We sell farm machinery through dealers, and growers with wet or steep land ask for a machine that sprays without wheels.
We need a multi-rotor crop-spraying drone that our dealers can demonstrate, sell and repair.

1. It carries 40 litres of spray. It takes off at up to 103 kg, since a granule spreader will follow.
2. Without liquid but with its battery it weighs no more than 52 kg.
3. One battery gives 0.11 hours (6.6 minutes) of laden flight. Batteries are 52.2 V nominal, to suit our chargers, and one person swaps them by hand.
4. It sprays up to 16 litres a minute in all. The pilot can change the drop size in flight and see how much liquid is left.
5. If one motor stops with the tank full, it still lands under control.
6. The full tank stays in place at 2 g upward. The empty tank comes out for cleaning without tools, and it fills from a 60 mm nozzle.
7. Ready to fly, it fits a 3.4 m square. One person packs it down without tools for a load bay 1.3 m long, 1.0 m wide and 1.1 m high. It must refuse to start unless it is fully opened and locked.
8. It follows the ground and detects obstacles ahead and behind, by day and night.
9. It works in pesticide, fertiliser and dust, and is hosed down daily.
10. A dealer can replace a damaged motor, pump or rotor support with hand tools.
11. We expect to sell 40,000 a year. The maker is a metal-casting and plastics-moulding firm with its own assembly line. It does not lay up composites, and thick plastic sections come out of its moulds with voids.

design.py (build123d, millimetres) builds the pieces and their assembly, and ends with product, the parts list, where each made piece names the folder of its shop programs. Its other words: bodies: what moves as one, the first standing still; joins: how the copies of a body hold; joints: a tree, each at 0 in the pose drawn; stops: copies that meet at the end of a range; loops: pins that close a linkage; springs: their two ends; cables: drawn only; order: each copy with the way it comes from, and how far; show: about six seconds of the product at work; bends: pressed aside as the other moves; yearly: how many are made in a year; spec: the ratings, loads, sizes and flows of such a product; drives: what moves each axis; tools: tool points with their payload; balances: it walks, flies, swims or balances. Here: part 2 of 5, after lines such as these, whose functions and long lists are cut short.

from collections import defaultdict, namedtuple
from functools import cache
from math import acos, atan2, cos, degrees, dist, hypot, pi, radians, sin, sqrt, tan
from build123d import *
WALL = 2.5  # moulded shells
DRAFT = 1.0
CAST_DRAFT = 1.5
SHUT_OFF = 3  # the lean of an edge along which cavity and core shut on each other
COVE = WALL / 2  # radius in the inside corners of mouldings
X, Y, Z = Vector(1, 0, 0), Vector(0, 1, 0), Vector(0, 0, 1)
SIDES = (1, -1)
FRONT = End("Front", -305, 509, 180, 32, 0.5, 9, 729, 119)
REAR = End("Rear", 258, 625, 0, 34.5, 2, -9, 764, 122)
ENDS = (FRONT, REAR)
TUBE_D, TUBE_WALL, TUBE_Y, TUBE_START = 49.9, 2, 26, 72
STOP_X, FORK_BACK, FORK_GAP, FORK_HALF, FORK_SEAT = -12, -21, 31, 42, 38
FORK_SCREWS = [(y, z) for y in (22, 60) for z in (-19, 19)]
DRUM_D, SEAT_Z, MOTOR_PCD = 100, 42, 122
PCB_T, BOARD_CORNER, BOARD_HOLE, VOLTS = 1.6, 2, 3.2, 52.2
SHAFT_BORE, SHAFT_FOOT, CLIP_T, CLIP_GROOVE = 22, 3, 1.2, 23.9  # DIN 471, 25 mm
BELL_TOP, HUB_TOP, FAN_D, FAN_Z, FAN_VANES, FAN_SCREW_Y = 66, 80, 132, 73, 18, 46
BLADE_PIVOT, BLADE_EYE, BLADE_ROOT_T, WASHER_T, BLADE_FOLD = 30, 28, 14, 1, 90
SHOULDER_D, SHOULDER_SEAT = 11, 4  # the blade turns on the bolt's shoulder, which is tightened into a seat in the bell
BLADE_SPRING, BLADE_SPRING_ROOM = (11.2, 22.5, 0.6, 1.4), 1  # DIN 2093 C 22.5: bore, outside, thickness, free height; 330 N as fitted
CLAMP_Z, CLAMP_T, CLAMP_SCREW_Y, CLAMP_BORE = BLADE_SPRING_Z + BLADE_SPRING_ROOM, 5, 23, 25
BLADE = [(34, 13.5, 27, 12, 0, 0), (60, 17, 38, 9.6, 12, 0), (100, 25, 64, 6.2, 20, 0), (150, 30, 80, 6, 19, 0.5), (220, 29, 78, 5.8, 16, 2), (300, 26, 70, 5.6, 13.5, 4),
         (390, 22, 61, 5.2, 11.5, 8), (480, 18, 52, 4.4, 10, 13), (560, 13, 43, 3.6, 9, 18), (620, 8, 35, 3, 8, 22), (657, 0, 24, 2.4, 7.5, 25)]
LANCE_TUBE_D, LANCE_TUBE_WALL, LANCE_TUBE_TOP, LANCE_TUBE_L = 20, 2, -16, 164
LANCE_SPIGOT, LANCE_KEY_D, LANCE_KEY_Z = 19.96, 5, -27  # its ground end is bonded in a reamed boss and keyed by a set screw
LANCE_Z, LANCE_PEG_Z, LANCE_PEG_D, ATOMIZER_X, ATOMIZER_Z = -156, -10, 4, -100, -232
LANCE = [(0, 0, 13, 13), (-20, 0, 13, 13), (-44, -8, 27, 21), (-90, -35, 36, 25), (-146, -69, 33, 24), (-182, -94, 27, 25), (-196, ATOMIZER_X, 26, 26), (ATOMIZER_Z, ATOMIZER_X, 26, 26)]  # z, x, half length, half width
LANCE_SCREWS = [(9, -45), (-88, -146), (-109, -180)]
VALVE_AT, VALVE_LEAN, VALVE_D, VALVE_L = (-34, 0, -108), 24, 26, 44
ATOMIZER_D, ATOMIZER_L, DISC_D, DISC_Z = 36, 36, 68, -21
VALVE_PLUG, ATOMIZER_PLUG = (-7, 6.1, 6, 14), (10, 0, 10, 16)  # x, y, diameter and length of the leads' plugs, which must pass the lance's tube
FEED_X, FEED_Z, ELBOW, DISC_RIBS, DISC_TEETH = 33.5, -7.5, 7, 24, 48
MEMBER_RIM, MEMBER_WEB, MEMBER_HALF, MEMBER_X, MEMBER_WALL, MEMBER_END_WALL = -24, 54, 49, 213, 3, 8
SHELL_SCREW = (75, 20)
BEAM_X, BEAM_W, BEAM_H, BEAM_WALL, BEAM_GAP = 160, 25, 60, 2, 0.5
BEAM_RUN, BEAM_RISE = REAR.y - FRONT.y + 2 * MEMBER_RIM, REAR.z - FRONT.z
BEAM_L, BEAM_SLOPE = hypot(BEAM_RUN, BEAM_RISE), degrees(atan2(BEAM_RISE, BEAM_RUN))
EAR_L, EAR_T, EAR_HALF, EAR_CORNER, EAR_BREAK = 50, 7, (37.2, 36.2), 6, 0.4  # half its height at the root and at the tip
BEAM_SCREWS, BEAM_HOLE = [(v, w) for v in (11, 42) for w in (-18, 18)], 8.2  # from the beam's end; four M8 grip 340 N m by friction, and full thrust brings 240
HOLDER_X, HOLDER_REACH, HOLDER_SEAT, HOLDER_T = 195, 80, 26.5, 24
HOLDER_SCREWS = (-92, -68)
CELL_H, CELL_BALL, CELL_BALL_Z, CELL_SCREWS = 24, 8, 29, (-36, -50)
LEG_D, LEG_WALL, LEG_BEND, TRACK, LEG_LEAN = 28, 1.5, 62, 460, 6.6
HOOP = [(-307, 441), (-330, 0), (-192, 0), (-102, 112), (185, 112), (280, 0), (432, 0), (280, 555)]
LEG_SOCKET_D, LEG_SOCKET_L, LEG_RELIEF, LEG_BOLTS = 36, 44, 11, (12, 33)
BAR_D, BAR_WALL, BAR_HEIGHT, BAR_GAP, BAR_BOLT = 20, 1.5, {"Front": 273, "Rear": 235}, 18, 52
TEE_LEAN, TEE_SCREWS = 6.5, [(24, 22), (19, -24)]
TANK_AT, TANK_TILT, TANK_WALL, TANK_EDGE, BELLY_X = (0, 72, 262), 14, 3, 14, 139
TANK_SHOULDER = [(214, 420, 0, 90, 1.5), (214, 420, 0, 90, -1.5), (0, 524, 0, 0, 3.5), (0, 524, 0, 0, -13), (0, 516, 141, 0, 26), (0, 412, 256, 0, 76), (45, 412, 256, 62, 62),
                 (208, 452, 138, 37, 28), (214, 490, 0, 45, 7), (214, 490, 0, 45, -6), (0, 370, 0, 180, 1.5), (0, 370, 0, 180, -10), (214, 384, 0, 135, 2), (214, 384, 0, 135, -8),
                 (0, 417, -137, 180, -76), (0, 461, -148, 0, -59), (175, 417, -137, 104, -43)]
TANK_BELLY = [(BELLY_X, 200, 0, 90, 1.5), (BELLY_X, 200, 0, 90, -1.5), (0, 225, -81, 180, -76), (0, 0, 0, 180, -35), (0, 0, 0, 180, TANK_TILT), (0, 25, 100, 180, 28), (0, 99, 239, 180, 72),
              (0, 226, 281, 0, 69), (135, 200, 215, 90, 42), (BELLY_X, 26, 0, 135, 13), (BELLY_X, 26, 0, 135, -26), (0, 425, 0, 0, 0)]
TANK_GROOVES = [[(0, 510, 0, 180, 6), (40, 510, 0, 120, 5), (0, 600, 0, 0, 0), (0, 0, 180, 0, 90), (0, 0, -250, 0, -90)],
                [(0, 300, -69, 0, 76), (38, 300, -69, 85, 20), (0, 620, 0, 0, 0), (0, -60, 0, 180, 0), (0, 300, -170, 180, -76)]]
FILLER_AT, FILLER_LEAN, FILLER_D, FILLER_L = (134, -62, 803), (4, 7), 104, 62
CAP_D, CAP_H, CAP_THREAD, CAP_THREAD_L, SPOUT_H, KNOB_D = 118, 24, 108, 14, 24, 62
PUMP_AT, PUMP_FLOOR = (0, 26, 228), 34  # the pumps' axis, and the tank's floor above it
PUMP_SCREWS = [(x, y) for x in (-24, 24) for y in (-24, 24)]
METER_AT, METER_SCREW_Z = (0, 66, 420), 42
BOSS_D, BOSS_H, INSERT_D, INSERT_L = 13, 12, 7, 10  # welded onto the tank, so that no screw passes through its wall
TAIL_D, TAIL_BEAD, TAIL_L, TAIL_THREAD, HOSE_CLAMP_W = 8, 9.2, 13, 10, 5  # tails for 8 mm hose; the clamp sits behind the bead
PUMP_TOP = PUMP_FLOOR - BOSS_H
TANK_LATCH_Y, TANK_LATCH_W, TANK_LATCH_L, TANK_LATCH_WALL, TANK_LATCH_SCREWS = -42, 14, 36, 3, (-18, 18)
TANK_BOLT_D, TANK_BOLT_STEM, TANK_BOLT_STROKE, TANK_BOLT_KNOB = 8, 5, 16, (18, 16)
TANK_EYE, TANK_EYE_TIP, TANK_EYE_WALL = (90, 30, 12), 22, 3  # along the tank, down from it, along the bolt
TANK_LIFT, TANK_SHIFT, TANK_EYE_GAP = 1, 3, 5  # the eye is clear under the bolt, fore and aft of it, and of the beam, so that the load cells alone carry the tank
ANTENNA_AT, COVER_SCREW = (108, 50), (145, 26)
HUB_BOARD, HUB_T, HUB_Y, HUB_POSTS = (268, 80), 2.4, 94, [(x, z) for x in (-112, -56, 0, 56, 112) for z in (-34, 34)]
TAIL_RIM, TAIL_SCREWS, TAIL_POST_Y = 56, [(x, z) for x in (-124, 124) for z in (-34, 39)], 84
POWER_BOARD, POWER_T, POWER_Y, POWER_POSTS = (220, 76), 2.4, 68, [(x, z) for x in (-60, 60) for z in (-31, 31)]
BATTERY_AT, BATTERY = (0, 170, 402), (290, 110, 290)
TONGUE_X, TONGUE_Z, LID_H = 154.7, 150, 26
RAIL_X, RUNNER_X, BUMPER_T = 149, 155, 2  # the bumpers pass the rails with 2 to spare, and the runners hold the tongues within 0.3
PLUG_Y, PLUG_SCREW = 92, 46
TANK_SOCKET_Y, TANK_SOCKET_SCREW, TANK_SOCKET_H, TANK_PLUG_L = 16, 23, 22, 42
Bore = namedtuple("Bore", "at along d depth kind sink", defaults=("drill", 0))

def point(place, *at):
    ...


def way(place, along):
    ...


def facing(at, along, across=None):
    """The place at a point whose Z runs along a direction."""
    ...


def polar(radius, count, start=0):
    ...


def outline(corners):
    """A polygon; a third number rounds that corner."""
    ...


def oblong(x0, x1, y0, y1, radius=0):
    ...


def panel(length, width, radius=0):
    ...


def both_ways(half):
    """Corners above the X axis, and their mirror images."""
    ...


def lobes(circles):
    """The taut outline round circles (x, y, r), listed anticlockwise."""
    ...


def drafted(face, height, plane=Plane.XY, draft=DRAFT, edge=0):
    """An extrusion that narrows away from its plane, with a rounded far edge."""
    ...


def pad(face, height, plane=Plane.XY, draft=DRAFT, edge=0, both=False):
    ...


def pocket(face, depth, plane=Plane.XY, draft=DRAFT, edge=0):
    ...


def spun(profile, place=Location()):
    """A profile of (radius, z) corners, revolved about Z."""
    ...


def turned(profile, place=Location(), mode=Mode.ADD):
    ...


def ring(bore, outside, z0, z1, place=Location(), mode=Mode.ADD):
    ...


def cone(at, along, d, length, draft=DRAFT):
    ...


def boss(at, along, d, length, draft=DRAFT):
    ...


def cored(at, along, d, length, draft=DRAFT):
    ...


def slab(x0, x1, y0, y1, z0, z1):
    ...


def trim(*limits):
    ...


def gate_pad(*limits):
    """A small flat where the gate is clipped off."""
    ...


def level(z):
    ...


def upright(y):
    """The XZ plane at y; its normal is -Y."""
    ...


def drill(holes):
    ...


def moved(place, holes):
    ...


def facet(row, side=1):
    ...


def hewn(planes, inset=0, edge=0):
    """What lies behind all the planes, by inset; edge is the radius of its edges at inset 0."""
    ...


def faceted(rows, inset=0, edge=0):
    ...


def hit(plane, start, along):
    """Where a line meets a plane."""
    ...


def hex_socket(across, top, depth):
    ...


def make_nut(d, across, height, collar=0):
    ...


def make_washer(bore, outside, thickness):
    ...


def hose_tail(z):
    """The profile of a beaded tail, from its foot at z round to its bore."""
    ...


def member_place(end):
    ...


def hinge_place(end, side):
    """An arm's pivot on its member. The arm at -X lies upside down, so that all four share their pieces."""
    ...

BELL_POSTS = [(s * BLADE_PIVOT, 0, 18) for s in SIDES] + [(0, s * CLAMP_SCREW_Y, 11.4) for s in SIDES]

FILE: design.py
def make_circlip():
    with BuildPart() as clip:
        with BuildSketch():
            Circle(14.6)
            with Locations((14.4, 3.4), (14.4, -3.4)):
                Circle(2.3)
                Circle(1, mode=Mode.SUBTRACT)
            Circle(CLIP_GROOVE / 2, mode=Mode.SUBTRACT)
            with Locations((14, 0)):
                Rectangle(8, 2, mode=Mode.SUBTRACT)
        extrude(amount=CLIP_T)
    return clip.part


def make_cooling_cover():
    with BuildPart() as cover:
        turned([(18.5, FAN_Z), (FAN_D / 2, FAN_Z), (FAN_D / 2 - 0.1, FAN_Z + 2, 1), (18.5, FAN_Z + 2)])
        for k in range(FAN_VANES):
            pad(Rot(0, 0, 360 * k / FAN_VANES) * oblong(43, FAN_D / 2 - 1, -0.8, 0.8), BELL_TOP + 0.5 - FAN_Z, level(FAN_Z))
        pocket(panel(2 * BLADE_PIVOT, 8), 2, level(FAN_Z), 0)
        for x, y, d in BELL_POSTS:
            cored((x, y, FAN_Z), Z, d + 1.4, 2, 0)
        for s in SIDES:
            cored((0, s * FAN_SCREW_Y, FAN_Z), Z, 3.4, 2, 0)
    return cover.part


CLAMP_HOLES = [Bore((s * BLADE_PIVOT, 0, CLAMP_Z + CLAMP_T), -Z, SHOULDER_D, CLAMP_T, "ream") for s in SIDES]


def clamp_casting():
    top, stop = CLAMP_Z + CLAMP_T, BLADE_PIVOT - BLADE_EYE / 2
    with BuildPart() as clamp:
        pad(lobes([(BLADE_PIVOT, 0, 13), (0, CLAMP_SCREW_Y - 14, 22), (-BLADE_PIVOT, 0, 13), (0, 14 - CLAMP_SCREW_Y, 22)]), CLAMP_T, level(CLAMP_Z), 3, 1.5)
        gate_pad(-2, 2, CLAMP_SCREW_Y + 7, CLAMP_SCREW_Y + 8.1, CLAMP_Z, CLAMP_Z + 2.2)
        turned([(0, top), (17.5, top), (16.5, top + 3, 1), (0, top + 3)])
        for s in SIDES:
            boss((0, s * CLAMP_SCREW_Y, CLAMP_Z), -Z, 12.5, CLAMP_Z - HUB_TOP, 2)
            pad(oblong(0.1 - stop, stop - 0.1, s * 17, s * 21.5, 1), -12, level(CLAMP_Z), CAST_DRAFT)  # the folded blades lie against this rib
            cored((0, s * CLAMP_SCREW_Y, top), -Z, 6.4, top - HUB_TOP, CAST_DRAFT)
            cored((s * BLADE_PIVOT, 0, top), -Z, SHOULDER_D - 1, CLAMP_T, 3)
        turned([(0, CLAMP_Z), (15, CLAMP_Z), (14.5, top - 1, 1), (CLAMP_BORE / 2 + 0.2, top - 1), (CLAMP_BORE / 2, top + 3), (0, top + 3)], mode=Mode.SUBTRACT)
    return clamp.part


def make_blade_clamp():
    with BuildPart() as clamp:
        add(clamp_casting())
        drill(CLAMP_HOLES)
    return clamp.part


def make_hub_plug():
    r = CLAMP_BORE / 2
    with BuildPart() as plug:
        turned([(0, 1.5), (r + 2, 1.5, 1), (r + 3, 0), (r, 0), (r + 0.2, -4), (r + 0.6, -4.2), (r - 0.4, -6), (r - 2, -6), (r - 2, 0), (0, 0)])
    return plug.part


BOLT_D, BOLT_L, BOLT_THREAD, BOLT_KEY, BOLT_KEY_DEPTH = 8, 39, 11.7, 5, 3
BOLT_JOURNAL, SHOULDER_L = SHOULDER_D - 0.04, CLAMP_Z + CLAMP_T - HUB_TOP + SHOULDER_SEAT
BOLT_PROFILE = [(0, -BOLT_L), (3.2, -BOLT_L), (BOLT_D / 2, 1 - BOLT_L), (BOLT_D / 2, -SHOULDER_L), (BOLT_JOURNAL / 2, -SHOULDER_L), (BOLT_JOURNAL / 2, 0), (8, 0), (8, 2.6), (6.5, 4.4), (0, 4.4)]


def make_blade_bolt():
    with BuildPart() as bolt:
        turned(BOLT_PROFILE)
        hex_socket(BOLT_KEY, BOLT_PROFILE[-1][1], BOLT_KEY_DEPTH)
    return bolt.part


BLADE_WASHER = (SHOULDER_D + 0.3, 25)


def make_blade_washer():
    return make_washer(*BLADE_WASHER, WASHER_T)


def make_blade_spring():
    """Drawn at its free height, about its middle."""
    bore, outside, thick, high = BLADE_SPRING
    with BuildPart() as spring:
        turned([(outside / 2, -high / 2), (outside / 2, thick - high / 2), (bore / 2, high / 2), (bore / 2, high / 2 - thick)])
    return spring.part


def blade_point(station, share, skin):
    """A point at a share of the chord, on the upper skin (1), the camber line (0) or the lower skin (-1)."""
    x, lead, chord, thick, pitch, rise = station
    y = lead - share * chord
    half = thick * (1.4845 * sqrt(share) - 0.63 * share - 1.758 * share**2 + 1.4215 * share**3 - 0.518 * share**4) + 0.5 * share
    camber = 0.16 * chord * share * (1 - share) * min(pitch / 7, 1)
    return Vector(x, y, rise + y * tan(radians(pitch)) + camber + skin * half)


BLADE_SHARES = (1, 0.8, 0.6, 0.4, 0.22, 0.09, 0.02)
FLUTES = [((6.5, -8), -3.5), ((10, 0), 4.5), ((6.5, 8), 12.5)]  # they core out the root from below: start, and y at the end
FLUTE_W, FLUTE_END, ROOT_SKIN = 3.6, 94, 3.2
EYE_CORE_R, EYE_CORE_TURNS = 10, range(84, 277, 32)  # pockets as wide as the flutes go on round the bolt, under the washer


def root_flute(start, y):
    """Its roof follows the twist, and comes down toward the lower skin at its end."""
    half = BLADE_ROOT_T / 2
    neck, cuff = (blade_point(station, (station[1] - across) / station[2], skin) for station, across, skin in ((BLADE[1], (start[1] + y) / 2, 1), (BLADE[2], y, -1)))
    roof = [(0, half - ROOT_SKIN), (29, half - ROOT_SKIN, 20), (39, BLADE[0][3] / 2 - ROOT_SKIN + min(start[1], 0) / 4, 20), (neck.X, neck.Z - ROOT_SKIN, 20), (cuff.X, cuff.Z + 2.4)]
    with BuildPart() as flute:
        pad(lobes([(*start, FLUTE_W / 2), (FLUTE_END, y, FLUTE_W / 2)]), BLADE_ROOT_T + 2, level(-half - 1), 1.5)
        extrude(Plane.XZ * outline([*roof, (cuff.X, -half - 2), (0, -half - 2)]), amount=BLADE_EYE, both=True, mode=Mode.INTERSECT)
        fillet([edge for edge in flute.edges() if edge.bounding_box().min.Z > -half and abs(edge.tangent_at(0).Y) < 0.9], 0.8)
    return flute.part


def make_blade(hand):
    """One moulding. Hand 1 turns anticlockwise, seen from above. The root runs out into the aerofoil."""
    r, half = BLADE_EYE / 2, BLADE_ROOT_T / 2
    sections = []
    for station in BLADE:
        points = [*(blade_point(station, s, 1) for s in BLADE_SHARES), blade_point(station, 0, 0), *(blade_point(station, s, -1) for s in BLADE_SHARES[::-1])]
        sections.append(Face(Wire([Edge.make_spline(points, parameters=list(range(len(points)))), Edge.make_line(points[-1], points[0])])))
    with BuildPart() as blade:
        pad(outline([(-r, -r, r - 0.1), (36, -r - 0.5, 12), (50, -6), (50, 9), (38, r + 0.5, 12), (-r, r, r - 0.1)]), half, both=True)
        extrude(Plane.XZ * outline(both_ways([(-20, half), (29, half, 40), (51, 2)])), amount=20, both=True, mode=Mode.INTERSECT)
        loft(sections)
        gate_pad(-r - 0.1, 1 - r, -2.3, 2.3, 0.2, 3.1)
        for s in SIDES:
            cored((0, 0, s * half), -s * Z, SHOULDER_D + 0.3, half, 0.5)
        add([root_flute(*flute) for flute in FLUTES], mode=Mode.SUBTRACT)
        for turn in EYE_CORE_TURNS:
            pocket(Rot(0, 0, turn) * Pos(EYE_CORE_R, 0) * Face(Wire.make_circle(FLUTE_W / 2)), BLADE_ROOT_T - ROOT_SKIN, level(-half), 1.5, 0.8)
        if hand < 0:
            mirror(about=Plane.XZ, mode=Mode.REPLACE)
    return blade.part


# ---------------------------------------------------------------- lance

VALVE = Pos(*VALVE_AT) * Rot(0, VALVE_LEAN, 0)
LANCE_PEG_AT, LANCE_SEAT_AT, LANCE_KEY_AT = (z - LANCE_TUBE_TOP + LANCE_TUBE_L for z in (LANCE_Z + LANCE_PEG_Z, -SEAT_Z, LANCE_KEY_Z))
LANCE_TUBE_HOLES = [Bore((0, -LANCE_TUBE_D / 2, LANCE_PEG_AT), Y, LANCE_PEG_D, LANCE_TUBE_D + 3), Bore((LANCE_TUBE_D / 2, 0, LANCE_KEY_AT), -X, LANCE_KEY_D + 0.1, 6)]


def make_lance_tube():
    with BuildPart() as tube:
        ring(LANCE_TUBE_D - 2 * LANCE_TUBE_WALL, LANCE_TUBE_D, 0, LANCE_TUBE_L)
        ring(LANCE_SPIGOT, LANCE_TUBE_D + 1, LANCE_SEAT_AT, LANCE_TUBE_L, mode=Mode.SUBTRACT)
        drill(LANCE_TUBE_HOLES)
    return tube.part


def lance_body(inset, past=0):
    with BuildPart() as body:
        for k, (z, x, a, b) in enumerate(LANCE):
            slant = 1.35 if a > b else 1
            with BuildSketch(Plane((x, 0, z + past * ((k == 0) - (k == len(LANCE) - 1))), x_dir=-Y, z_dir=Z)):
                RectangleRounded(2 * (b - inset), 2 * (a - slant * inset), b - inset - 0.5)
        loft(ruled=True)
    return body.part


def lance_limits():
    return hewn([upright(0.1), facet((0, 0, 0, 0, 90 - SHUT_OFF)), facet((0, 0, ATOMIZER_Z, 0, SHUT_OFF - 90))])


def lance_slot():
    """The feed hose loops out through the seam, where a blockage can be seen."""
    return drafted(oblong(ATOMIZER_X + 22, -36, -192, -146), -5.5, upright(0), 5)


@cache
def make_lance_shell(side):
    """Side 1 takes the screw heads, side -1 their threads."""
    with BuildPart() as inner:
        for z in (-1, -18):
            add(drafted(oblong(-20, 20, z - 1.3, z + 1.3), 20, upright(20), 0.6))
        for z in (-14, 14):
            add(VALVE * drafted(oblong(-55, 40, z - 1.2, z + 1.2), 30, upright(30), 0.5))
        add(drafted(oblong(ATOMIZER_X - 30, ATOMIZER_X + 10, ATOMIZER_Z + 14, ATOMIZER_Z + 16.4), 30, upright(30), 0.5))
        for x, z in LANCE_SCREWS:
            boss((x, 0, z), Y, 9, 30, -DRAFT)
    with BuildPart() as shell:
        add(lance_body(0, 1) & lance_limits())
        add(lance_body(WALL, 1) - inner.part, mode=Mode.SUBTRACT)
        cored((0, 0, 1), -Z, LANCE_TUBE_D, 22, 0)
        boss((0, 11.5, LANCE_PEG_Z), -Y, LANCE_PEG_D, 3.4, 2)  # keys the lance to its tube
        add(VALVE * cone((0, 0, -20), Z, VALVE_D, 40, 0), mode=Mode.SUBTRACT)
        add(VALVE * drafted(oblong(-18, 0, -20, 20), -3.5, upright(0), 5), mode=Mode.SUBTRACT)  # lets the motor's lead past the valve
        cored((ATOMIZER_X, 0, ATOMIZER_Z), Z, ATOMIZER_D, ATOMIZER_L, 0)
        add(lance_slot(), mode=Mode.SUBTRACT)
        for x, z in LANCE_SCREWS:
            cored((x, 3 if side > 0 else 10, z), Y, 6, 30, -DRAFT)
            cored((x, 0, z), Y, *((3.2, 3, 0) if side > 0 else (2.3, 8, 0.5)))
        if side < 0:
            mirror(about=Plane.XZ, mode=Mode.REPLACE)
    return shell.part


def make_spray_valve():
    """Drawn with its lead's plug."""
    x, y, d, length = VALVE_PLUG
    with BuildPart() as valve:
        turned(both_ways([*hose_tail(VALVE_L / 2)[::-1], (VALVE_D / 2, VALVE_L / 2, 2)]))
        boss((x, y, VALVE_L / 2 - 3), Z, d, length + 3, 0)
    return valve.part


def make_band(bore, wall, width):
    """An ear clamp; on a hose, wall includes the hose's end"""
    with BuildPart() as band:
        ring(bore, bore + 2 * wall, 0, width)
        add(slab(bore / 2 + wall / 2, bore / 2 + wall + 2.2, -2.5, 2.5, 0, width))
    return band.part


def make_lance_band():
    bore, strip, width = 26.4, 0.6, 10
    with BuildPart() as band:
        with BuildSketch():
            Circle(bore / 2 + strip)
            add(oblong(0, bore / 2 + 3, -2.5, 2.5))
            Circle(bore / 2, mode=Mode.SUBTRACT)
            add(oblong(0, bore / 2 + 3 - strip, strip - 2.5, 2.5 - strip), mode=Mode.SUBTRACT)
        extrude(amount=width)
    return band.part


ATOMIZER_SCREWS = [(0, s * 14) for s in SIDES]


def small_motor(d, length, screws):
    """A sealed brushless motor's case, standing on its face."""
    with BuildPart() as case:
        turned([(3, 0), (d / 2, 0), (d / 2, length, 2), (0, length), (0, length - 3), (d / 5 + 0.3, length - 3), (d / 5 + 0.3, 6), (3, 6)])
        drill([Bore((x, y, 0), Z, 3, 6.5, "flat") for x, y in screws])
    return case.part


def small_rotor(d, length, reach):
    """Its rotor, with a 6 mm shaft that has a flat and a tapped end."""
    with BuildPart() as rotor:
        turned([(0, -reach), (2.6, -reach), (2.98, 0.4 - reach), (2.98, 6.05), (d / 5, 6.05), (d / 5, length - 3.05), (0, length - 3.05)])
        trim(2.4, 4, -4, 4, -reach, 8 - reach)
        drill([Bore((0, 0, -reach), Z, 3, 8, "flat")])
    return rotor.part


def make_atomizer_motor():
    """Drawn with its lead's plug."""
    x, y, d, length = ATOMIZER_PLUG
    with BuildPart() as motor:
        add(small_motor(ATOMIZER_D, ATOMIZER_L, ATOMIZER_SCREWS))
        boss((x, y, ATOMIZER_L - 1), Z, d, length + 1, 0)
    return motor.part


def make_atomizer_rotor():
    return small_rotor(ATOMIZER_D, ATOMIZER_L, -DISC_Z)


FEED = facing((FEED_X, 0, FEED_Z), X, Z)
SHROUD_HOLES = moved(FEED, [Bore((0, 0, 0), -Z, TAIL_THREAD, 7.5, "blind")])


def shroud_passage():
    return spun([(0, 6 - FEED_X), (2.9, 6 - FEED_X), (3.1, -9), (4.2, -8), (4.3, 0), (0, 0)], FEED)


def shroud_moulding():
    """The liquid comes in at the side, fills the well round the disc's hub and leaves it all round through a 1 mm slit"""
    with BuildPart() as shroud:
        turned([(4, 0), (26, 0), (26.5, -5, 2), (33, -12), (33.2, -15), (31, -15), (30.8, -12.8, COVE), (24.3, -5.8), (24, -WALL, COVE),
                (10.8, -WALL, COVE), (10.5, DISC_Z + 1), (8.6, DISC_Z + 1), (8.3, -WALL, COVE), (4, -WALL)], Rot(0, 0, 90))
        gate_pad(-33.3, -32, -1.7, 1.7, -15, -13.3)
        pad(oblong(9.5, 25, -5.6, 5.6), -11, level(-2), edge=2)
        extrude(Plane.YZ.offset(FEED_X) * outline([(-7.6, -15), (7.6, -15), (7.4, 0, 2), (-7.4, 0, 2)]), amount=-11.5)
        add(shroud_passage(), mode=Mode.SUBTRACT)
        for x, y in ATOMIZER_SCREWS:
            cored((x, y, 0), -Z, 3.4, WALL, 0)
    return shroud.part


def make_spray_shroud():
    with BuildPart() as shroud:
        add(shroud_moulding())
        drill(SHROUD_HOLES)
    return shroud.part


def make_hose_elbow():
    with BuildPart() as elbow:
        pad(panel(2 * ELBOW, 12, 2), 2 * ELBOW - 1, draft=0, edge=1.5)
        boss((0, 0, 0), -Z, TAIL_THREAD, 6, 0)
        turned([(3, ELBOW), *hose_tail(ELBOW)], facing((0, 0, ELBOW), X))
        cored((0, 0, -6), Z, 6.4, ELBOW + 9.5, 0)
        cored((0, 0, ELBOW), X, 6, ELBOW, 0)
    return elbow.part


def d_bore(depth, plane=Plane.XY):
    """The seat for a 6 mm shaft with a flat."""
    with BuildSketch() as seat:
        Circle(3)
        split(bisect_by=Plane.YZ.offset(2.42), keep=Keep.BOTTOM)
    pocket(seat.face(), depth, plane, 0)


def make_spray_disc():
    """The ribs throw the liquid through a ring of teeth, which breaks it up again. Both stages stand on one disc"""
    with BuildPart() as disc:
        turned([(1.7, -2), (DISC_D / 2 - 0.1, -2), (DISC_D / 2, 0), (5.2, 0), (5, 7.5), (1.7, 7.5)], Rot(0, 0, 7.5))
        for k in range(DISC_RIBS):
            pad(Rot(0, 0, 360 * k / DISC_RIBS) * oblong(13, 27, -0.6, 0.6), 3, draft=2)
        for k in range(DISC_TEETH):
            pad(Rot(0, 0, 360 * (k + 0.5) / DISC_TEETH) * oblong(DISC_D / 2 - 4, DISC_D / 2 - 0.5, -0.8, 0.8), 4, draft=2)
        d_bore(8)
    return disc.part


# ---------------------------------------------------------------- landing gear


def hoop_place(side):
    lean = radians(side * LEG_LEAN)
    return facing((side * TRACK / 2, 0, LEG_D / 2), (cos(lean), 0, sin(lean)), Y)


def leg_place(end, side):
    """The top of a leg, on the viewer's left or right: Z down the leg, X outward."""
    top, foot = (HOOP[0], HOOP[1]) if end is FRONT else (HOOP[-1], HOOP[-2])
    return hoop_place(side) * facing(top, Vector(foot) - Vector(top), side * Z)


def tee_place(end, side):
    """Where a crossbar meets a leg: X inward, Y up the leg."""
    leg = leg_place(end, side)
    at = hit(level(BAR_HEIGHT[end.name]), leg.position, way(leg, Z))
    return facing(at, (side * X).cross(way(leg, Z)), -side * X)


def make_skid_hoop():
    with BuildPart() as hoop:
        with BuildLine():
            FilletPolyline(*HOOP, radius=LEG_BEND)
        with BuildSketch(Plane(facing(HOOP[0], Vector(HOOP[1]) - Vector(HOOP[0])))):
            Circle(LEG_D / 2)
            Circle(LEG_D / 2 - LEG_WALL, mode=Mode.SUBTRACT)
        sweep()
        for end in ENDS:
            drill(moved(hoop_place(1).inverse() * leg_place(end, 1), [Bore((20, 0, z), -X, 5.5, 44) for z in LEG_BOLTS]))
    return hoop.part


def make_leg_cap():
    r = LEG_SOCKET_D / 2
    with BuildPart() as cap:
        boss((0, 0, 0), Z, LEG_SOCKET_D, LEG_SOCKET_L, 0)
        for z in LEG_BOLTS:
            boss((r + 1, 0, z), -X, 11, 5, -10)
        add(drafted(oblong(-r - 2, r + 2, 1, LEG_SOCKET_L - 0.01), r + 2, Plane.YZ.offset(0.5), 2), mode=Mode.INTERSECT)
        cored((0, 0, 0), Z, LEG_D, LEG_SOCKET_L, 0)
        for z in LEG_BOLTS:
            cored((r + 1, 0, z), -X, 6.2, 7, 3)
    return cap.part


def crossbar_length(end):
    return round(2 * (tee_place(end, 1).position.X - BAR_GAP))


def crossbar_holes(end):
    return [Bore((s * (tee_place(end, 1).position.X - BAR_BOLT), 0, BAR_D / 2), -Z, 4.5, BAR_D + 3) for s in SIDES]


def make_crossbar(end):
    with BuildPart() as bar:
        ring(BAR_D - 2 * BAR_WALL, BAR_D, -crossbar_length(end) / 2, crossbar_length(end) / 2, facing((0, 0, 0), X, Y))
        drill(crossbar_holes(end))
    return bar.part


TEE_BOSS, TEE_BAR_BOSS, TEE_GAP = 7, 15, 0.2
TEE_LEG = Rot(0, 0, -TEE_LEAN) * facing((0, 0, 0), Y, -Z)


def tee_holes(side):
    spots = [*[(x, y, TEE_BOSS) for x, y in TEE_SCREWS], (BAR_BOLT, 0, TEE_BAR_BOSS)]
    return [Bore((x, y, side * z), -side * Z, *((4.5, 10) if side > 0 else (4, 8, "tap"))) for x, y, z in spots]


def tee_seats():
    return [TEE_LEG * cone((0, 0, -70), Z, LEG_D + 0.1, 140, 0), cone((0, 0, 0), X, BAR_D, 100, 0)]


def tee_casting(side):
    with BuildPart() as tee:
        add(TEE_LEG * cone((0, 0, -35), Z, LEG_D + 5.5, 70, 0))
        boss((0, 0, 0), X, BAR_D + 5.5, 70, 0)
        pad(outline([(10, -30), (22, -30, 4), (42, -10), (42, 10), (28, 28, 4), (14, 28)]), 3.2, draft=3)
        for x, y in TEE_SCREWS:
            boss((x, y, 0), Z, 10, TEE_BOSS, 3)
        boss((BAR_BOLT, 0, 0), Z, 11.5, TEE_BAR_BOSS, 3)
        gate_pad(-2, 2, -2, 2, 0, LEG_D / 2 + 2.9)
        add(drafted(outline([(-25, -27), (30, -33.3), (61, -20), (61, 20), (35, 26.3), (-20, 32.6)]), 20, level(TEE_GAP), 2), mode=Mode.INTERSECT)
        for seat in tee_seats():
            add(seat, mode=Mode.SUBTRACT)
        if side < 0:
            mirror(about=Plane.XY, mode=Mode.REPLACE)
    return tee.part


def make_tee(side):
    with BuildPart() as tee:
        add(tee_casting(side))
        drill(tee_holes(side))
    return tee.part


# ---------------------------------------------------------------- frame

BEAM = Pos(0, (FRONT.y + REAR.y) / 2, (FRONT.z + REAR.z) / 2) * Rot(BEAM_SLOPE, 0, 0)
TANK = Pos(*TANK_AT) * Rot(90 + TANK_TILT, 0, 0)
BEAM_MID = BEAM_X + BEAM_W / 2
CELL_SEAT, CELL_LEAD, CELL_EXIT, BUSH_D, RIVET_NUT_D = 43.5, (11, 31), 22, 8, 6
WINDOW = (122, 180, -24, 24)  # lets the leads into the beams


def on_plane(place, plane):
    return Plane(place * plane.location)


def beam_screws(end, side):
    """Where they leave the beam's outer face; the rows follow its mitre."""
    out = 1 if end is REAR else -1
    return [BEAM * facing((side * (BEAM_X + BEAM_W), out * (BEAM_L / 2 - v) + w * BEAM_RISE / BEAM_RUN, w), side * X) for v, w in BEAM_SCREWS]

def member_side(end, side):
    """Which end of the member stands on that side of the viewer."""
    return side if end is REAR else -side


def holder_place(end, side):
    """The middle of the folded tube: X outward, Y away from the beam."""
    tube = member_place(end) * hinge_place(end, member_side(end, side)) * Rot(0, 0, -end.fold) * Pos(HOLDER_X, TUBE_Y, 0)
    at, along = tube.position, way(tube, X)
    return facing((side * (BEAM_X + BEAM_W + HOLDER_REACH), at.Y, at.Z), side * Vector(0, along.Y, along.Z), side * X)


def shoulder(side):
    return on_plane(TANK, facet(TANK_SHOULDER[11 if side else 10]))


def cell_place(side):
    """A load cell on a beam (side 1 or -1) or under the front member's flange (0), slid along until its button meets the tank's foot."""
    flange = member_place(FRONT) * Pos(0, MEMBER_RIM, CELL_SEAT) * Rot(-DRAFT, 0, 180) * Pos(0, 0, -CELL_H)
    start = BEAM * Pos(side * BEAM_MID, 0, BEAM_H / 2) if side else flange
    button = point(start, 0, 0, CELL_BALL_Z)
    return Pos(hit(shoulder(side).offset(CELL_BALL + WALL), button, way(start, Y)) - button) * start


def foot_place(side):
    """The tank's foot over that load cell: Z out of the tank."""
    return facing(hit(shoulder(side), point(cell_place(side), 0, 0, CELL_BALL_Z), shoulder(side).z_dir), shoulder(side).z_dir, X.cross(shoulder(side).z_dir) if side else X)


def guide_place(side):
    """A battery guide's seat on the beam: Z inward, Y up."""
    at = hit(upright(BATTERY_AT[1]), point(BEAM, side * BEAM_X, 0, 0), way(BEAM, Y))
    return facing(at, -side * X, -side * Y)


def tank_guide_place(end, side):
    return holder_place(end, side) * facing((-HOLDER_REACH - BEAM_W, sum(HOLDER_SCREWS) / 2, 0), -X, Z)


def tank_latch_place(side):
    """A latch's seat on top of the beam: X outward."""
    return BEAM * Pos(side * BEAM_MID, TANK_LATCH_Y, BEAM_H / 2) * Rot(0, 0, 90 - 90 * side)


TANK_BOLT = facing((-BEAM_W / 2, 0, TANK_LATCH_W / 2), X, Y)  # where it leaves its latch: Z the way it is drawn back
TANK_BOLT_DROP = shoulder(0).to_local_coords((tank_latch_place(1) * TANK_BOLT).position).Z


def tank_eye_place(side):
    """Y out of the tank, Z outward; it leans by its draft, so that its sole lies flat."""
    at = hit(shoulder(0), point(tank_latch_place(side) * TANK_BOLT, 0, 0, -TANK_EYE_GAP - TANK_EYE[2]), shoulder(0).z_dir)
    return facing(at, side * X, shoulder(0).z_dir.cross(side * X)) * Rot(DRAFT, 0, 0)


GUIDE_SCREWS = (-14, 14)


def member_posts(end):
    """Posts on the web: x, z, the y of their tops, and their thread."""
    if end is FRONT:
        return [(x, z, HUB_Y + PCB_T - HUB_T, 3) for x, z in HUB_POSTS] + [(s * COVER_SCREW[0], COVER_SCREW[1], HUB_Y, 4) for s in SIDES]
    return [(x, z, POWER_Y + PCB_T - POWER_T, 3) for x, z in POWER_POSTS] + [(x, z, TAIL_POST_Y, 4) for x, z in TAIL_SCREWS]


def member_legs(end):
    return [member_place(end).inverse() * leg_place(end, s) for s in SIDES]


def flange_z(y):
    """Where a foot 8 across stands on the drafted flange."""
    return MEMBER_HALF - (y - 4 - MEMBER_RIM) * tan(radians(DRAFT))


SHELL_SEAT, PLUG_AT = flange_z(SHELL_SCREW[1]), BATTERY_AT[1] + PLUG_Y - REAR.y
PLUG_SEAT = flange_z(PLUG_AT)
TANK_SOCKET = Pos(SHELL_SCREW[0], MEMBER_RIM, -MEMBER_HALF) * Rot(DRAFT, 0, 0) * facing((0, TANK_SOCKET_Y - MEMBER_RIM, 0), -Z, -X)  # under the rear member
TANK_SOCKET_SCREWS = [(0, s * TANK_SOCKET_SCREW) for s in SIDES]


def member_holes(end):
    back = member_place(end).inverse()
    holes = [Bore((x, y, z), -Y, d, 2.5 * d, "blind") for x, z, y, d in member_posts(end)]
    for s in SIDES:
        holes += moved(hinge_place(end, s), [Bore((FORK_BACK, y, z), -X, 6, 13, "tap") for y, z in FORK_SCREWS])
        holes += [moved(back * head, [Bore((0, 0, -BEAM_W), -Z, BEAM_HOLE, EAR_T + 4)])[0] for head in beam_screws(end, s)]
        for x, y, up in [(*SHELL_SCREW, 1), (PLUG_SCREW, PLUG_AT, 1)] + [(*SHELL_SCREW, -1)] * (end is FRONT):
            holes.append(Bore((s * x, y, up * flange_z(y)), -up * Z, 4, 9, "tap"))
    for leg in member_legs(end):
        holes += moved(leg, [Bore((1 - LEG_D / 2, 0, z), -X, 5, 12, "tap") for z in LEG_BOLTS])
    if end is FRONT:
        holes += moved(back * cell_place(0), [Bore((0, y, CELL_H + 5.5), -Z, 4, 7, "tap") for y in CELL_SCREWS])
        holes += moved(back * cell_place(0), [Bore((0, y, CELL_H - CELL_SEAT - MEMBER_HALF), Z, 9, 10) for y in CELL_SCREWS])  # for the driver
    else:
        holes += moved(TANK_SOCKET, [Bore((x, y, 0), -Z, 4, 9, "tap") for x, y in TANK_SOCKET_SCREWS])
    return holes


def member_body(end, share):
    """The outside (0), or the room inside the walls (1), which runs out past the rim."""
    planes = [Plane(hinge_place(end, s) * facing((FORK_BACK - share * MEMBER_END_WALL, 0, 0), X)) for s in SIDES]
    planes += [facet((0, MEMBER_RIM, s * MEMBER_HALF, 0, s * (90 - DRAFT))).offset(-share * MEMBER_WALL) for s in SIDES]
    planes += [facet((MEMBER_X, MEMBER_RIM, 0, 86, 0), s).offset(-share * MEMBER_WALL) for s in SIDES]
    return hewn([*planes, facet((0, MEMBER_WEB - 3 * share, 0, 0, 0)), upright(MEMBER_RIM - share)])


def ear_cores(side):
    """The notch for the leads, and two pockets where the ear meets the web."""
    notch = drafted(oblong(side * (BEAM_X - 13), side * (BEAM_X + 5.5), *WINDOW[2:]), MEMBER_WEB - MEMBER_RIM - 7, upright(MEMBER_WEB + 1), SHUT_OFF)
    return [notch, *(drafted(oblong(side * (BEAM_X - 5), side * (BEAM_X - 0.4), up * 28, up * 44, 2), 16, upright(MEMBER_WEB), 2.5) for up in SIDES)]


def leg_seat():
    """What a saddle leaves free for the leg and its cap."""
    return spun([(0, -LEG_RELIEF), (11, -LEG_RELIEF), (11, 0), (LEG_D / 2, 0), (LEG_D / 2, 60), (0, 60)]) + slab(-0.8, 40, -30, 30, -LEG_RELIEF, 60)


def saddle_tongue(top):
    """Under a saddle the die's parting steps up from the rim to the leg's axis, on leaning flanks."""
    flank = [(25 + (top.Y - y) * tan(radians(SHUT_OFF)), y) for y in (MEMBER_RIM - 10, MEMBER_WEB)]
    corners = [(top.X + x, y) for x, y in flank] + [(top.X - x, y) for x, y in flank[::-1]]
    return drafted(outline(corners), -150, level(3 - MEMBER_HALF), 0)


@cache
def member_casting(end):
    depth, slope = MEMBER_WEB - MEMBER_RIM, tan(radians(DRAFT))
    with BuildPart() as member:
        add(member_body(end, 0))
        fillet([e for e in member.edges() if e.center().Y > MEMBER_WEB - 0.1 and e.length > 200], 4)
        add(member_body(end, 1), mode=Mode.SUBTRACT)
        for s in SIDES:
            add(drafted(oblong(s * 18, s * 22.6, -50, 50), depth - 5, upright(MEMBER_WEB - 2), 0.9) & member_body(end, 0.5))
            side_view = both_ways([(MEMBER_WEB - 2, 46), (MEMBER_RIM, 47), (MEMBER_RIM, EAR_HALF[0]), (MEMBER_RIM - EAR_L, EAR_HALF[1], EAR_CORNER)])
            ear = drafted(oblong(s * (BEAM_X - EAR_T - 1.6), s * (BEAM_X + 1.6), -60, 60), depth + EAR_L, upright(MEMBER_WEB - 1), 0.6)
            add(ear & extrude(Plane.YZ * outline(side_view), amount=200, both=True, mode=Mode.PRIVATE))
            pocket(oblong(s * WINDOW[0], s * WINDOW[1], *WINDOW[2:], 5), 5, upright(MEMBER_WEB + 1), SHUT_OFF)
            add(ear_cores(s), mode=Mode.SUBTRACT)
            pocket(oblong(s * (BEAM_X - 12), s * (BEAM_X - 2.5), -45.8, -37.5), -44, upright(MEMBER_RIM))  # thins the ear over the leg's saddle
            for x, up in ((SHELL_SCREW[0], 1), (SHELL_SCREW[0], -1), (PLUG_SCREW, 1)):
                pad(oblong(s * x - 5.5, s * x + 5.5, up * 39.5, up * 47), depth - 10, upright(MEMBER_WEB - 2))
        if end is FRONT:
            pad(oblong(-7, 7, CELL_SEAT - (depth - 2) * slope, 46), depth - 2, upright(MEMBER_WEB - 2))
            pad(oblong(-6.8, 6.8, 43.6, 47), depth - 2.5, upright(MEMBER_WEB - 2))
            cored((CELL_LEAD[0], MEMBER_WEB, CELL_LEAD[1]), -Y, BUSH_D, 4, 3)
        for x, z, y, d in member_posts(end):
            boss((x, y, z), -Y, d + 4, y - MEMBER_WEB + 1, -CAST_DRAFT)
        for leg in member_legs(end):
            top, foot = hit(level(-MEMBER_HALF), leg.position, way(leg, Z)), point(leg, 0, 0, LEG_SOCKET_L)
            with BuildPart(mode=Mode.PRIVATE) as saddle:
                add(leg * Rot(0, 0, 20) * cone((0, 0, -20), Z, LEG_SOCKET_D, LEG_SOCKET_L + 30, 0))
                add([leg * cone((-22.5, 0, z), X, 9, 8, 0) for z in LEG_BOLTS])
                add(leg * leg_seat() - slab(-300, 300, -90, 90, -MEMBER_HALF - 1, 0), mode=Mode.SUBTRACT)
                split(bisect_by=level(2 - MEMBER_HALF), keep=Keep.BOTTOM)
                for s in SIDES:
                    split(bisect_by=facet((*foot, 90 - 90 * s, 88)))
            add(saddle.part)
            add(drafted(oblong(top.X - 30, top.X + 30, -MEMBER_HALF - 1, 2 - MEMBER_HALF), top.Y - MEMBER_RIM, upright(top.Y), 1.2) & saddle_tongue(top))
    return member.part


def make_member(end):
    with BuildPart() as member:
        add(member_casting(end))
        for s in SIDES:
            for x0, x1 in ((BEAM_X, BEAM_X + 10), (BEAM_X - EAR_T - 10, BEAM_X - EAR_T)):
                trim(s * x0, s * x1, MEMBER_RIM - EAR_L, MEMBER_RIM, -40, 40)
        seats = [face for face in member.faces().filter_by(Axis.X) if face.center().Y < MEMBER_RIM - EAR_L / 4 and abs(face.center().Z) < 1]
        chamfer([edge for face in seats for edge in face.edges() if edge.bounding_box().min.Y < MEMBER_RIM - EAR_L / 2], EAR_BREAK)
        drill(member_holes(end))
    return member.part


def beam_holes():
    """One pattern serves both beams."""
    back = (BEAM * Pos(BEAM_MID, 0, 0)).inverse()
    spots = [(head.position, BEAM_HOLE) for end in ENDS for head in beam_screws(end, 1)]
    spots += [(point(holder_place(end, 1), 0, y, 0), RIVET_NUT_D) for end in ENDS for y in HOLDER_SCREWS] + [(point(guide_place(1), 0, y, 0), RIVET_NUT_D) for y in GUIDE_SCREWS]
    holes = [Bore((BEAM_W / 2, point(back, at).Y, point(back, at).Z), -X, d, BEAM_W + 3) for at, d in spots]
    holes += moved(back * tank_latch_place(1), [Bore((0, y, 0), -Z, RIVET_NUT_D, 6) for y in (0, *TANK_LATCH_SCREWS)])  # the middle one takes the latch's spigot
    return holes + moved(back * cell_place(1), [*(Bore((0, y, 0), -Z, RIVET_NUT_D, 6) for y in CELL_SCREWS), Bore((0, CELL_EXIT, 0), -Z, BUSH_D, 7)])


def make_side_beam():
    with BuildPart() as beam:
        with BuildSketch(Plane.XZ):
            RectangleRounded(BEAM_W, BEAM_H, 3)
            RectangleRounded(BEAM_W - 2 * BEAM_WALL, BEAM_H - 2 * BEAM_WALL, 1, mode=Mode.SUBTRACT)
        extrude(amount=BEAM_L, both=True)
        for s in SIDES:
            split(bisect_by=facet((0, s * (BEAM_L / 2 - BEAM_GAP), 0, 90 - 90 * s, -s * BEAM_SLOPE)), keep=Keep.BOTTOM)
        drill(beam_holes())
    return beam.part


def make_rivet_nut():
    """As set in the beam's wall; its thin sunk head is left off"""
    r = RIVET_NUT_D / 2
    with BuildPart() as nut:
        turned([(2, 0), (r, 0), (r, -BEAM_WALL), (r + 0.8, -BEAM_WALL), (r + 0.8, -BEAM_WALL - 1), (r, -BEAM_WALL - 1.2), (r, -7), (2, -7)])
    return nut.part


def make_cable_bush():
    with BuildPart() as bush:
        turned([(1.7, 1.5), (5.5, 1.5, 0.8), (5.5, 0), (BUSH_D / 2 + 0.1, 0), (BUSH_D / 2 + 0.1, -3), (BUSH_D / 2 - 0.6, -4), (2.5, -4)])
    return bush.part


BUFFER_AT, BUFFER_STEM = (6, 27.5), 3.5
HOLDER_HOLES = [Bore((4 - HOLDER_REACH, y, 0), -X, 4.5, 7) for y in HOLDER_SCREWS] + [Bore((BUFFER_AT[0], s * 38.2, 0), -s * Y, BUFFER_STEM, 14) for s in SIDES]


def holder_moulding():
    foot, half, inner = -HOLDER_REACH, HOLDER_T / 2, HOLDER_SEAT + 2.6
    hook = [(foot, -100), (foot + 4, -100), (foot + 4, -60, 3), (-26, -39, 20), (10, -38, 4), (12, -HOLDER_SEAT - 2, 2), (0.5, -HOLDER_SEAT), (-HOLDER_SEAT, -HOLDER_SEAT, HOLDER_SEAT - 0.5),
            (-HOLDER_SEAT, HOLDER_SEAT, HOLDER_SEAT - 0.5), (0.5, HOLDER_SEAT), (12, HOLDER_SEAT + 2, 2), (8, 38, 4), (-39, 39, 36), (-40, -12, 10), (foot, -40, 3)]
    with BuildPart() as holder:
        pad(outline(hook), half, both=True)
        gate_pad(foot + 0.2, foot + 3.8, -100.1, -99, 0, 3)
        with BuildSketch(mode=Mode.PRIVATE) as cells:
            add(outline([(foot + 4, -57), (-26, -36.2, 22), (8, -35.4), (8, -30.4), (0, -inner), (-inner, -inner, inner - 0.5), (-inner, inner, inner - 0.5), (0, inner), (7, 30.4), (6, 35.4),
                         (-36.4, 36.4, 33.4), (-37.4, -13.4, 12), (foot + 4, -40.4)]))
            for turn in range(95, 271, 35):
                add(Rot(0, 0, turn) * oblong(20, 62, -1, 1), mode=Mode.SUBTRACT)
            add(oblong(-51, -49, -70, 0), mode=Mode.SUBTRACT)
        rounded = [Face(cell.outer_wire().offset_2d(-1.6, Kind.INTERSECTION).offset_2d(1.6)) for cell in cells.faces()]
        for cell in rounded:
            floor, cove = (0, 0) if cell.center().X > 0 else (1.5, 1.35)  # the two at the tips are open for the buffers' barbs
            add([drafted(cell, s * (floor - half), level(s * half), 0.7, cove) for s in SIDES], mode=Mode.SUBTRACT)
    return holder.part


def make_arm_holder():
    with BuildPart() as holder:
        add(holder_moulding())
        drill(HOLDER_HOLES)
    return holder.part


def make_holder_buffer():
    """The folded tube squeezes past a pair of them."""
    r = BUFFER_STEM / 2
    with BuildPart() as buffer:
        turned([(0, 4.2), (4, 4.2, 2), (4.5, 0), (r, 0), (r, -2.9), (r + 0.7, -2.9), (r - 0.6, -6), (0, -6)])
    return buffer.part


def make_tank_guide():
    spread, height = (HOLDER_SCREWS[1] - HOLDER_SCREWS[0]) / 2, BEAM_X - BELLY_X
    with BuildPart() as guide:
        pad(panel(18, 2 * spread + 20, 6), height, edge=0.8)
        add(drafted(panel(12.6, 2 * spread + 14.6, 3.4), WALL - height, level(height)), mode=Mode.SUBTRACT)
        for s in SIDES:
            cored((0, s * spread, 0), Z, 4.5, WALL, 0)
    return guide.part


def make_battery_guide():
    ledge, rail, runner = BATTERY_AT[2] + TONGUE_Z - guide_place(1).position.Z, BEAM_X - RAIL_X, BEAM_X - RUNNER_X
    with BuildPart() as guide:
        pad(oblong(-12.5, 12.5, ledge - 4.6, 52, 2), rail)
        split(bisect_by=Plane((0, ledge - 2, rail), z_dir=(0, 1, -1)))  # leads the bumper past on its way out
        pocket(outline([(-9, ledge + 0.06), (0, ledge - 0.1), (9, ledge + 0.06), (9, 42), (11.5, 56), (-11.5, 56), (-9, 42)]), WALL - rail, level(rail))
        for s in SIDES:
            extrude(Plane.YZ.offset(s * 5.5) * outline([(ledge - 1, WALL), (51, WALL), (36, runner), (ledge - 1, runner)]), amount=1, both=True)
        for y in GUIDE_SCREWS:
            cored((0, y, 0), Z, 4.5, WALL, 0)
    return guide.part


def make_load_cell():
    with BuildPart() as cell:
        add(slab(-9, 9, -58, 9, 0, CELL_H))
        trim(-9, 9, -28, 9, 0, 1.5)
        for y in (-20, -11):
            cored((-9, y, 12.5), X, 14, 18, 0)
        turned([(0, CELL_H), (CELL_BALL, CELL_H), (CELL_BALL, CELL_BALL_Z + CELL_BALL, CELL_BALL - 0.05), (0, CELL_BALL_Z + CELL_BALL)])
        for y in CELL_SCREWS:
            cored((0, y, 0), Z, 4.5, CELL_H, 0)
    return cell.part


def make_tank_latch():
    """The housing of a bought spring bolt. Its spring and the notch that parks the drawn bolt are left off"""
    spigot = RIVET_NUT_D / 2 - 0.2
    with BuildPart() as latch:
        pad(panel(BEAM_W - 5, 2 * TANK_LATCH_SCREWS[1] + 14, 4), TANK_LATCH_WALL, draft=0)
        pad(panel(TANK_LATCH_W, TANK_LATCH_W, 2), TANK_LATCH_L, Plane(TANK_BOLT), 0)
        turned([(0, 0), (spigot, 0), (spigot, -1.5), (spigot - 1, -2.5), (0, -2.5)])
        for d, depth in ((TANK_BOLT_D, TANK_LATCH_L - TANK_LATCH_WALL), (TANK_BOLT_STEM, TANK_LATCH_L)):
            cored(TANK_BOLT.position, X, d, depth, 0)
        for y in TANK_LATCH_SCREWS:
            cored((0, y, 0), Z, 4.5, TANK_LATCH_WALL, 0)
    return latch.part


def make_tank_bolt():
    """Shot, with its knob against the housing."""
    r, stem, knob = TANK_BOLT_D / 2 - 0.04, TANK_BOLT_STEM / 2 - 0.04, TANK_BOLT_KNOB[0] / 2
    heel, top = TANK_LATCH_L - TANK_LATCH_WALL - TANK_BOLT_STROKE, TANK_LATCH_L + TANK_BOLT_KNOB[1]
    with BuildPart() as bolt:
        turned([(0, -TANK_BOLT_STROKE), (r - 1, -TANK_BOLT_STROKE), (r, 2 - TANK_BOLT_STROKE), (r, heel), (stem, heel), (stem, TANK_LATCH_L), (0, TANK_LATCH_L)])
        turned([(0, TANK_LATCH_L), (5, TANK_LATCH_L), (5, top - 9, 3), (knob, top - 5, 2), (knob, top, 2), (0, top)])
    return bolt.part


# ---------------------------------------------------------------- tank and pumps

FILLER = Pos(*FILLER_AT) * Rot(*FILLER_LEAN, 0)
PUMP = Pos(*PUMP_AT)
METER = facing(hit(on_plane(TANK, facet(TANK_GROOVES[1][0])), METER_AT, Y), Y, -X)
FLOAT_FACE = on_plane(TANK, facet(TANK_BELLY[5]))
FLOAT = facing(hit(FLOAT_FACE, (0, -75, 0), Z), FLOAT_FACE.z_dir, X)
SUMP, METER_BOSSES = PUMP * facing((0, 0, PUMP_TOP), -Z, X), [METER * Pos(0, s * METER_SCREW_Z, BOSS_H) for s in SIDES]
TANK_HOLES = [
    *moved(TANK.inverse() * PUMP, [Bore((0, 0, PUMP_FLOOR), Z, 22, 14)]),
    *moved(TANK.inverse() * FLOAT, [Bore((0, 0, 0), -Z, 20, 14)]),
]


def creases(solid, hollow):
    """Its sharp edges: the inside corners, or the outside ones."""
    normals = defaultdict(list)
    for face in solid.faces():
        for edge in face.edges():
            normals[edge].append(face.normal_at(edge @ 0.5))
    sharp = {edge: n for edge, n in normals.items() if n[0].get_angle(n[-1]) > 2}
    return [edge for edge, (a, b) in sharp.items() if solid.is_inside(edge @ 0.5 + (a - b).normalized() * 0.3) == hollow]


@cache
def tank_body(inset, past=0):
    r, neck = FILLER_D / 2 - inset, TANK.inverse() * FILLER * Rot(0, 0, 40)
    with BuildPart() as body:
        add([faceted(rows, inset, TANK_EDGE) for rows in (TANK_SHOULDER, TANK_BELLY)])
        fillet(creases(body.solid(), True), 4 + inset)
        for rows in TANK_GROOVES:
            add(faceted(rows, -inset, 6), mode=Mode.SUBTRACT)
            fillet(creases(body.solid(), False), 6 - inset)
        turned([(0, -FILLER_L), (r, -FILLER_L), (r, past - SPOUT_H), (0, past - SPOUT_H)], neck)
        fillet(creases(body.solid(), True), 4 + inset)
    return body.part


def make_tank():
    with BuildPart() as tank:
        add(tank_body(0))
        add(tank_body(TANK_WALL, 1), mode=Mode.SUBTRACT)
        drill(TANK_HOLES)
    return tank.part


SPOUT_BORE, STRAINER_LIP, CAP_SEAL_T, CAP_SEAT, CAP_RELIEF = 98.4, 1.5, 3, 2, 5  # the foam seal is squeezed by a third
CAP_CORE, CAP_RISE = CAP_THREAD - 3.2, 0.4  # the crown lies above the seal's seat


def spout_moulding():
    r, bore = CAP_THREAD / 2, SPOUT_BORE / 2
    with BuildPart() as spout:
        turned([(bore - 3.6, -SPOUT_H), (r + 0.5, -SPOUT_H), (r + 0.2, 0), (bore + 1.5, 0), (bore + 1.4, CAP_SEAT + CAP_RISE), (bore + 0.2, CAP_SEAT + CAP_RISE), (bore - 0.1, WALL - SPOUT_H), (bore - 3.5, WALL - SPOUT_H)])
    return spout.part


def make_filler_spout():
    """The tank's threaded neck is a ring welded onto it"""
    r = CAP_THREAD / 2
    with BuildPart() as spout:
        add(spout_moulding())
        turned([(r - 1, 0), (r, -1), (r, -CAP_THREAD_L), (r + 2, -CAP_THREAD_L), (r + 2, 0)], mode=Mode.SUBTRACT)
    return spout.part


def make_strainer():
    r = SPOUT_BORE / 2
    with BuildPart() as strainer:
        turned([(0, -60), (r - 8, -60, 3), (r - 4, 0), (r - 0.5, 0), (r - 0.5, STRAINER_LIP), (r - 5.5, STRAINER_LIP), (r - 9.5, -58.4, 1.5), (0, -58.4)])
        for x in range(-30, 31, 6):
            pocket(Pos(x, 0) * panel(2, 2 * sqrt(36**2 - x**2)), 2, level(-60), 0)
    return strainer.part


CAP_SEAL = (SPOUT_BORE + 3.4, CAP_THREAD + 0.8)


def make_cap_seal():
    return make_washer(*CAP_SEAL, CAP_SEAL_T)


def cap_moulding():
    r, top = CAP_THREAD / 2, CAP_SEAT + WALL
    with BuildPart() as cap:
        skirt = [(CAP_CORE / 2 - 1.7, CAP_SEAT + CAP_RISE), (CAP_CORE / 2 - 1.4, CAP_SEAT), (CAP_CORE / 2 - 0.4, CAP_SEAT), (CAP_CORE / 2 - 0.15, 1 - CAP_THREAD_L), (r + 0.7, -CAP_THREAD_L), (r + 0.9, top - CAP_H), (r + 4.5, top - CAP_H), (r + 4.4, -CAP_THREAD_L), (r + 3.25, 1 - CAP_THREAD_L), (r + 3, top, 1)]
        turned([(4.2, CAP_SEAT + CAP_RISE), *skirt, (45.2, top), (44.9, top + 4), (43.3, top + 4), (43, top + CAP_RISE), (4.2, top + CAP_RISE)], Rot(0, 0, 10))
        for k in range(6):
            pad(Rot(0, 0, 60 * k) * oblong(r + 1.8, CAP_D / 2 + 2, -1.8, 1.8), CAP_H + 5, level(top - CAP_H))
            pad(Rot(0, 0, 60 * k) * oblong(44.5, r + 2.6, -0.9, 0.9), 3.5, level(top))
    return cap.part


def make_filler_cap():
    """It screws down until it meets the spout's inner lip. The thread is cut instead of moulded"""
    with BuildPart() as cap:
        add(cap_moulding())
        ring(CAP_CORE - 2, CAP_THREAD, -CAP_H, CAP_SEAT, mode=Mode.SUBTRACT)
        ring(CAP_CORE, CAP_THREAD + 0.4, CAP_SEAT - CAP_RELIEF, CAP_SEAT, mode=Mode.SUBTRACT)
    return cap.part


def make_vent_knob():
    """A bought tank breather with an M8 stem."""
    with BuildPart() as knob:
        turned([(1.5, -8), (4, -8), (4, 0), (12, 0), (12, 5), (KNOB_D / 2, 5), (KNOB_D / 2 - 1, 16, 2), (12, 16), (12, 13), (1.5, 13)], Rot(0, 0, 18))
        for x, y in polar(KNOB_D / 2 + 3, 10):
            cored((x, y, 0), Z, 12, 20, 0)
    return knob.part


def insert_body():
    r = INSERT_D / 2
    grooves = [corner for z in (-2, -6) for corner in ((r, z), (r - 0.7, z), (r - 0.7, z - 2), (r, z - 2))]
    return spun([(0, 0), (r, 0), *grooves, (r, 0.5 - INSERT_L), (0, -INSERT_L)])


def make_tank_insert():
    """Its knurls are drawn plain"""
    with BuildPart() as insert:
        add(insert_body())
        drill([Bore((0, 0, 0), -Z, 4, INSERT_L - 1.5, "flat")])
    return insert.part


def make_sump_flange():
    """Drawn from its seal face; the sole is welded to the tank all round the outlet."""
    with BuildPart() as flange:
        pad(panel(64, 64, 8), TANK_WALL, level(-BOSS_H))
        boss((0, 0, 0), -Z, 35, BOSS_H, -DRAFT)
        for turn in (45, 135):
            pad(Rot(0, 0, turn) * panel(60, 2.4), BOSS_H - 2, level(-BOSS_H))
        for x, y in PUMP_SCREWS:
            boss((x, y, 0), -Z, BOSS_D, BOSS_H, -DRAFT)
            add(Pos(x, y) * insert_body(), mode=Mode.SUBTRACT)
        cored((0, 0, 0), -Z, 26, BOSS_H)
    return flange.part


def make_tank_boss():
    with BuildPart() as seat:
        boss((0, 0, -BOSS_H), Z, 21, TANK_WALL)
        gate_pad(10, 10.6, -1.4, 1.4, -BOSS_H, 2.4 - BOSS_H)
        boss((0, 0, 0), -Z, BOSS_D, BOSS_H, -DRAFT)
        add(insert_body(), mode=Mode.SUBTRACT)
    return seat.part


def make_tank_foot():
    """A cup, wider than the load cell's button, on a sole that spreads the load along the tank's shoulder."""
    with BuildPart() as foot:
        pad(panel(60, 22, 10), WALL)
        pad(panel(52, 2.4, 1), 5.5)
        boss((0, 0, 0), Z, 21, 6.3)
        turned([(0, WALL), (4.8, WALL, 3), (8.6, 6.3), (0, 6.3)], mode=Mode.SUBTRACT)
    return foot.part


def make_tank_eye():
    """A braced stirrup. Its slot is open up to the sole, so that the tank may settle under its load without meeting the bolt."""
    (length, depth, width), wall = TANK_EYE, TANK_EYE_WALL
    half, ledge = TANK_BOLT_D / 2 + TANK_SHIFT, TANK_BOLT_DROP + TANK_BOLT_D / 2 + TANK_LIFT
    flank = [(length / 2, 0), (length / 2, 8, 4), (TANK_EYE_TIP / 2, depth, 6)]
    with BuildPart() as eye:
        pad(outline([*flank, *[(-x, *rest) for x, *rest in flank[::-1]]]), width)
        pocket(oblong(-half, half, wall, ledge, 1.5), width, draft=-DRAFT)
        pocket(oblong(-half, half, ledge + wall + 0.5, depth - wall, 1), wall - width, level(width))
        for s in SIDES:
            inner, outer = s * (half + wall), s * (length / 2 - wall)
            pocket(outline([(inner, wall, 1), (outer, wall, 1), (outer, 6.4, 1), (inner, depth - wall, 1)]), wall - width, level(width))
    return eye.part


GROMMET_T = 2


def make_switch_grommet():
    """The switch's stem squeezes it by a fifth against the tank's hole."""
    with BuildPart() as grommet:
        turned([(7.8, GROMMET_T), (13, GROMMET_T), (13, 0), (10.3, 0), (10.3, -5), (11, -5.5), (9.5, -8), (7.8, -8)])
    return grommet.part


def make_empty_switch():
    with BuildPart() as switch:
        turned([(0, 7), (13, 7, 2), (13, GROMMET_T), (8, GROMMET_T), (8, -8), (8.5, -8), (7, -11), (4, -11), (4, -16), (7.5, -16, 2), (7.5, -34, 2), (4, -34), (4, -44), (0, -44)])
    return switch.part


METER_PORT, METER_PORT_Z, UNION_THREAD, UNION_GRIP, UNION_TOP, TAIL_HEX = (17, 41), 15, 16, 8, 3, 4


def make_flow_meter():
    with BuildPart() as meter:
        pad(panel(54, 62, 6), 29, edge=3)
        pad(panel(14, 2 * METER_SCREW_Z + 12, 5), 3, level(BOSS_H), 0)
        for s in SIDES:
            port = facing((s * METER_PORT[0], 0, METER_PORT_Z), Y)
            turned(both_ways([(0, METER_PORT[1]), (UNION_THREAD / 2, METER_PORT[1])]), port)
            add(port * cone((0, 0, -50), Z, 6, 100, 0), mode=Mode.SUBTRACT)
            cored((0, s * METER_SCREW_Z, BOSS_H), Z, 4.5, 3, 0)
    return meter.part


def make_hose_union():
    """Undone by hand when the tank comes out; nut and tail are drawn as one"""
    with BuildPart() as union:
        turned([(3, 0), (UNION_THREAD / 2, 0), (UNION_THREAD / 2, -UNION_GRIP), (9.8, -UNION_GRIP), (9.8, UNION_TOP, 1), *hose_tail(UNION_TOP)], Rot(0, 0, 15))
        for x, y in polar(10.7, 12):
            cored((x, y, UNION_TOP), -Z, 3, UNION_TOP + UNION_GRIP, 0)
    return union.part


def make_hose_tail():
    with BuildPart() as tail:
        add(make_nut(6, 13, TAIL_HEX))
        turned([(3, -6), (TAIL_THREAD / 2, -6), (TAIL_THREAD / 2, TAIL_HEX), *hose_tail(TAIL_HEX)])
    return tail.part


PUMP_EYE_Z, PUMP_WALL_T, PUMP_SEAL, PUMP_LIP, COVER_LIP, OUTLET_END, DRAIN_Z = 68, 2, (46, 1.5), 5.2, 4.5, 33, -26
PUMP_PEG = (6.4, 1.7)
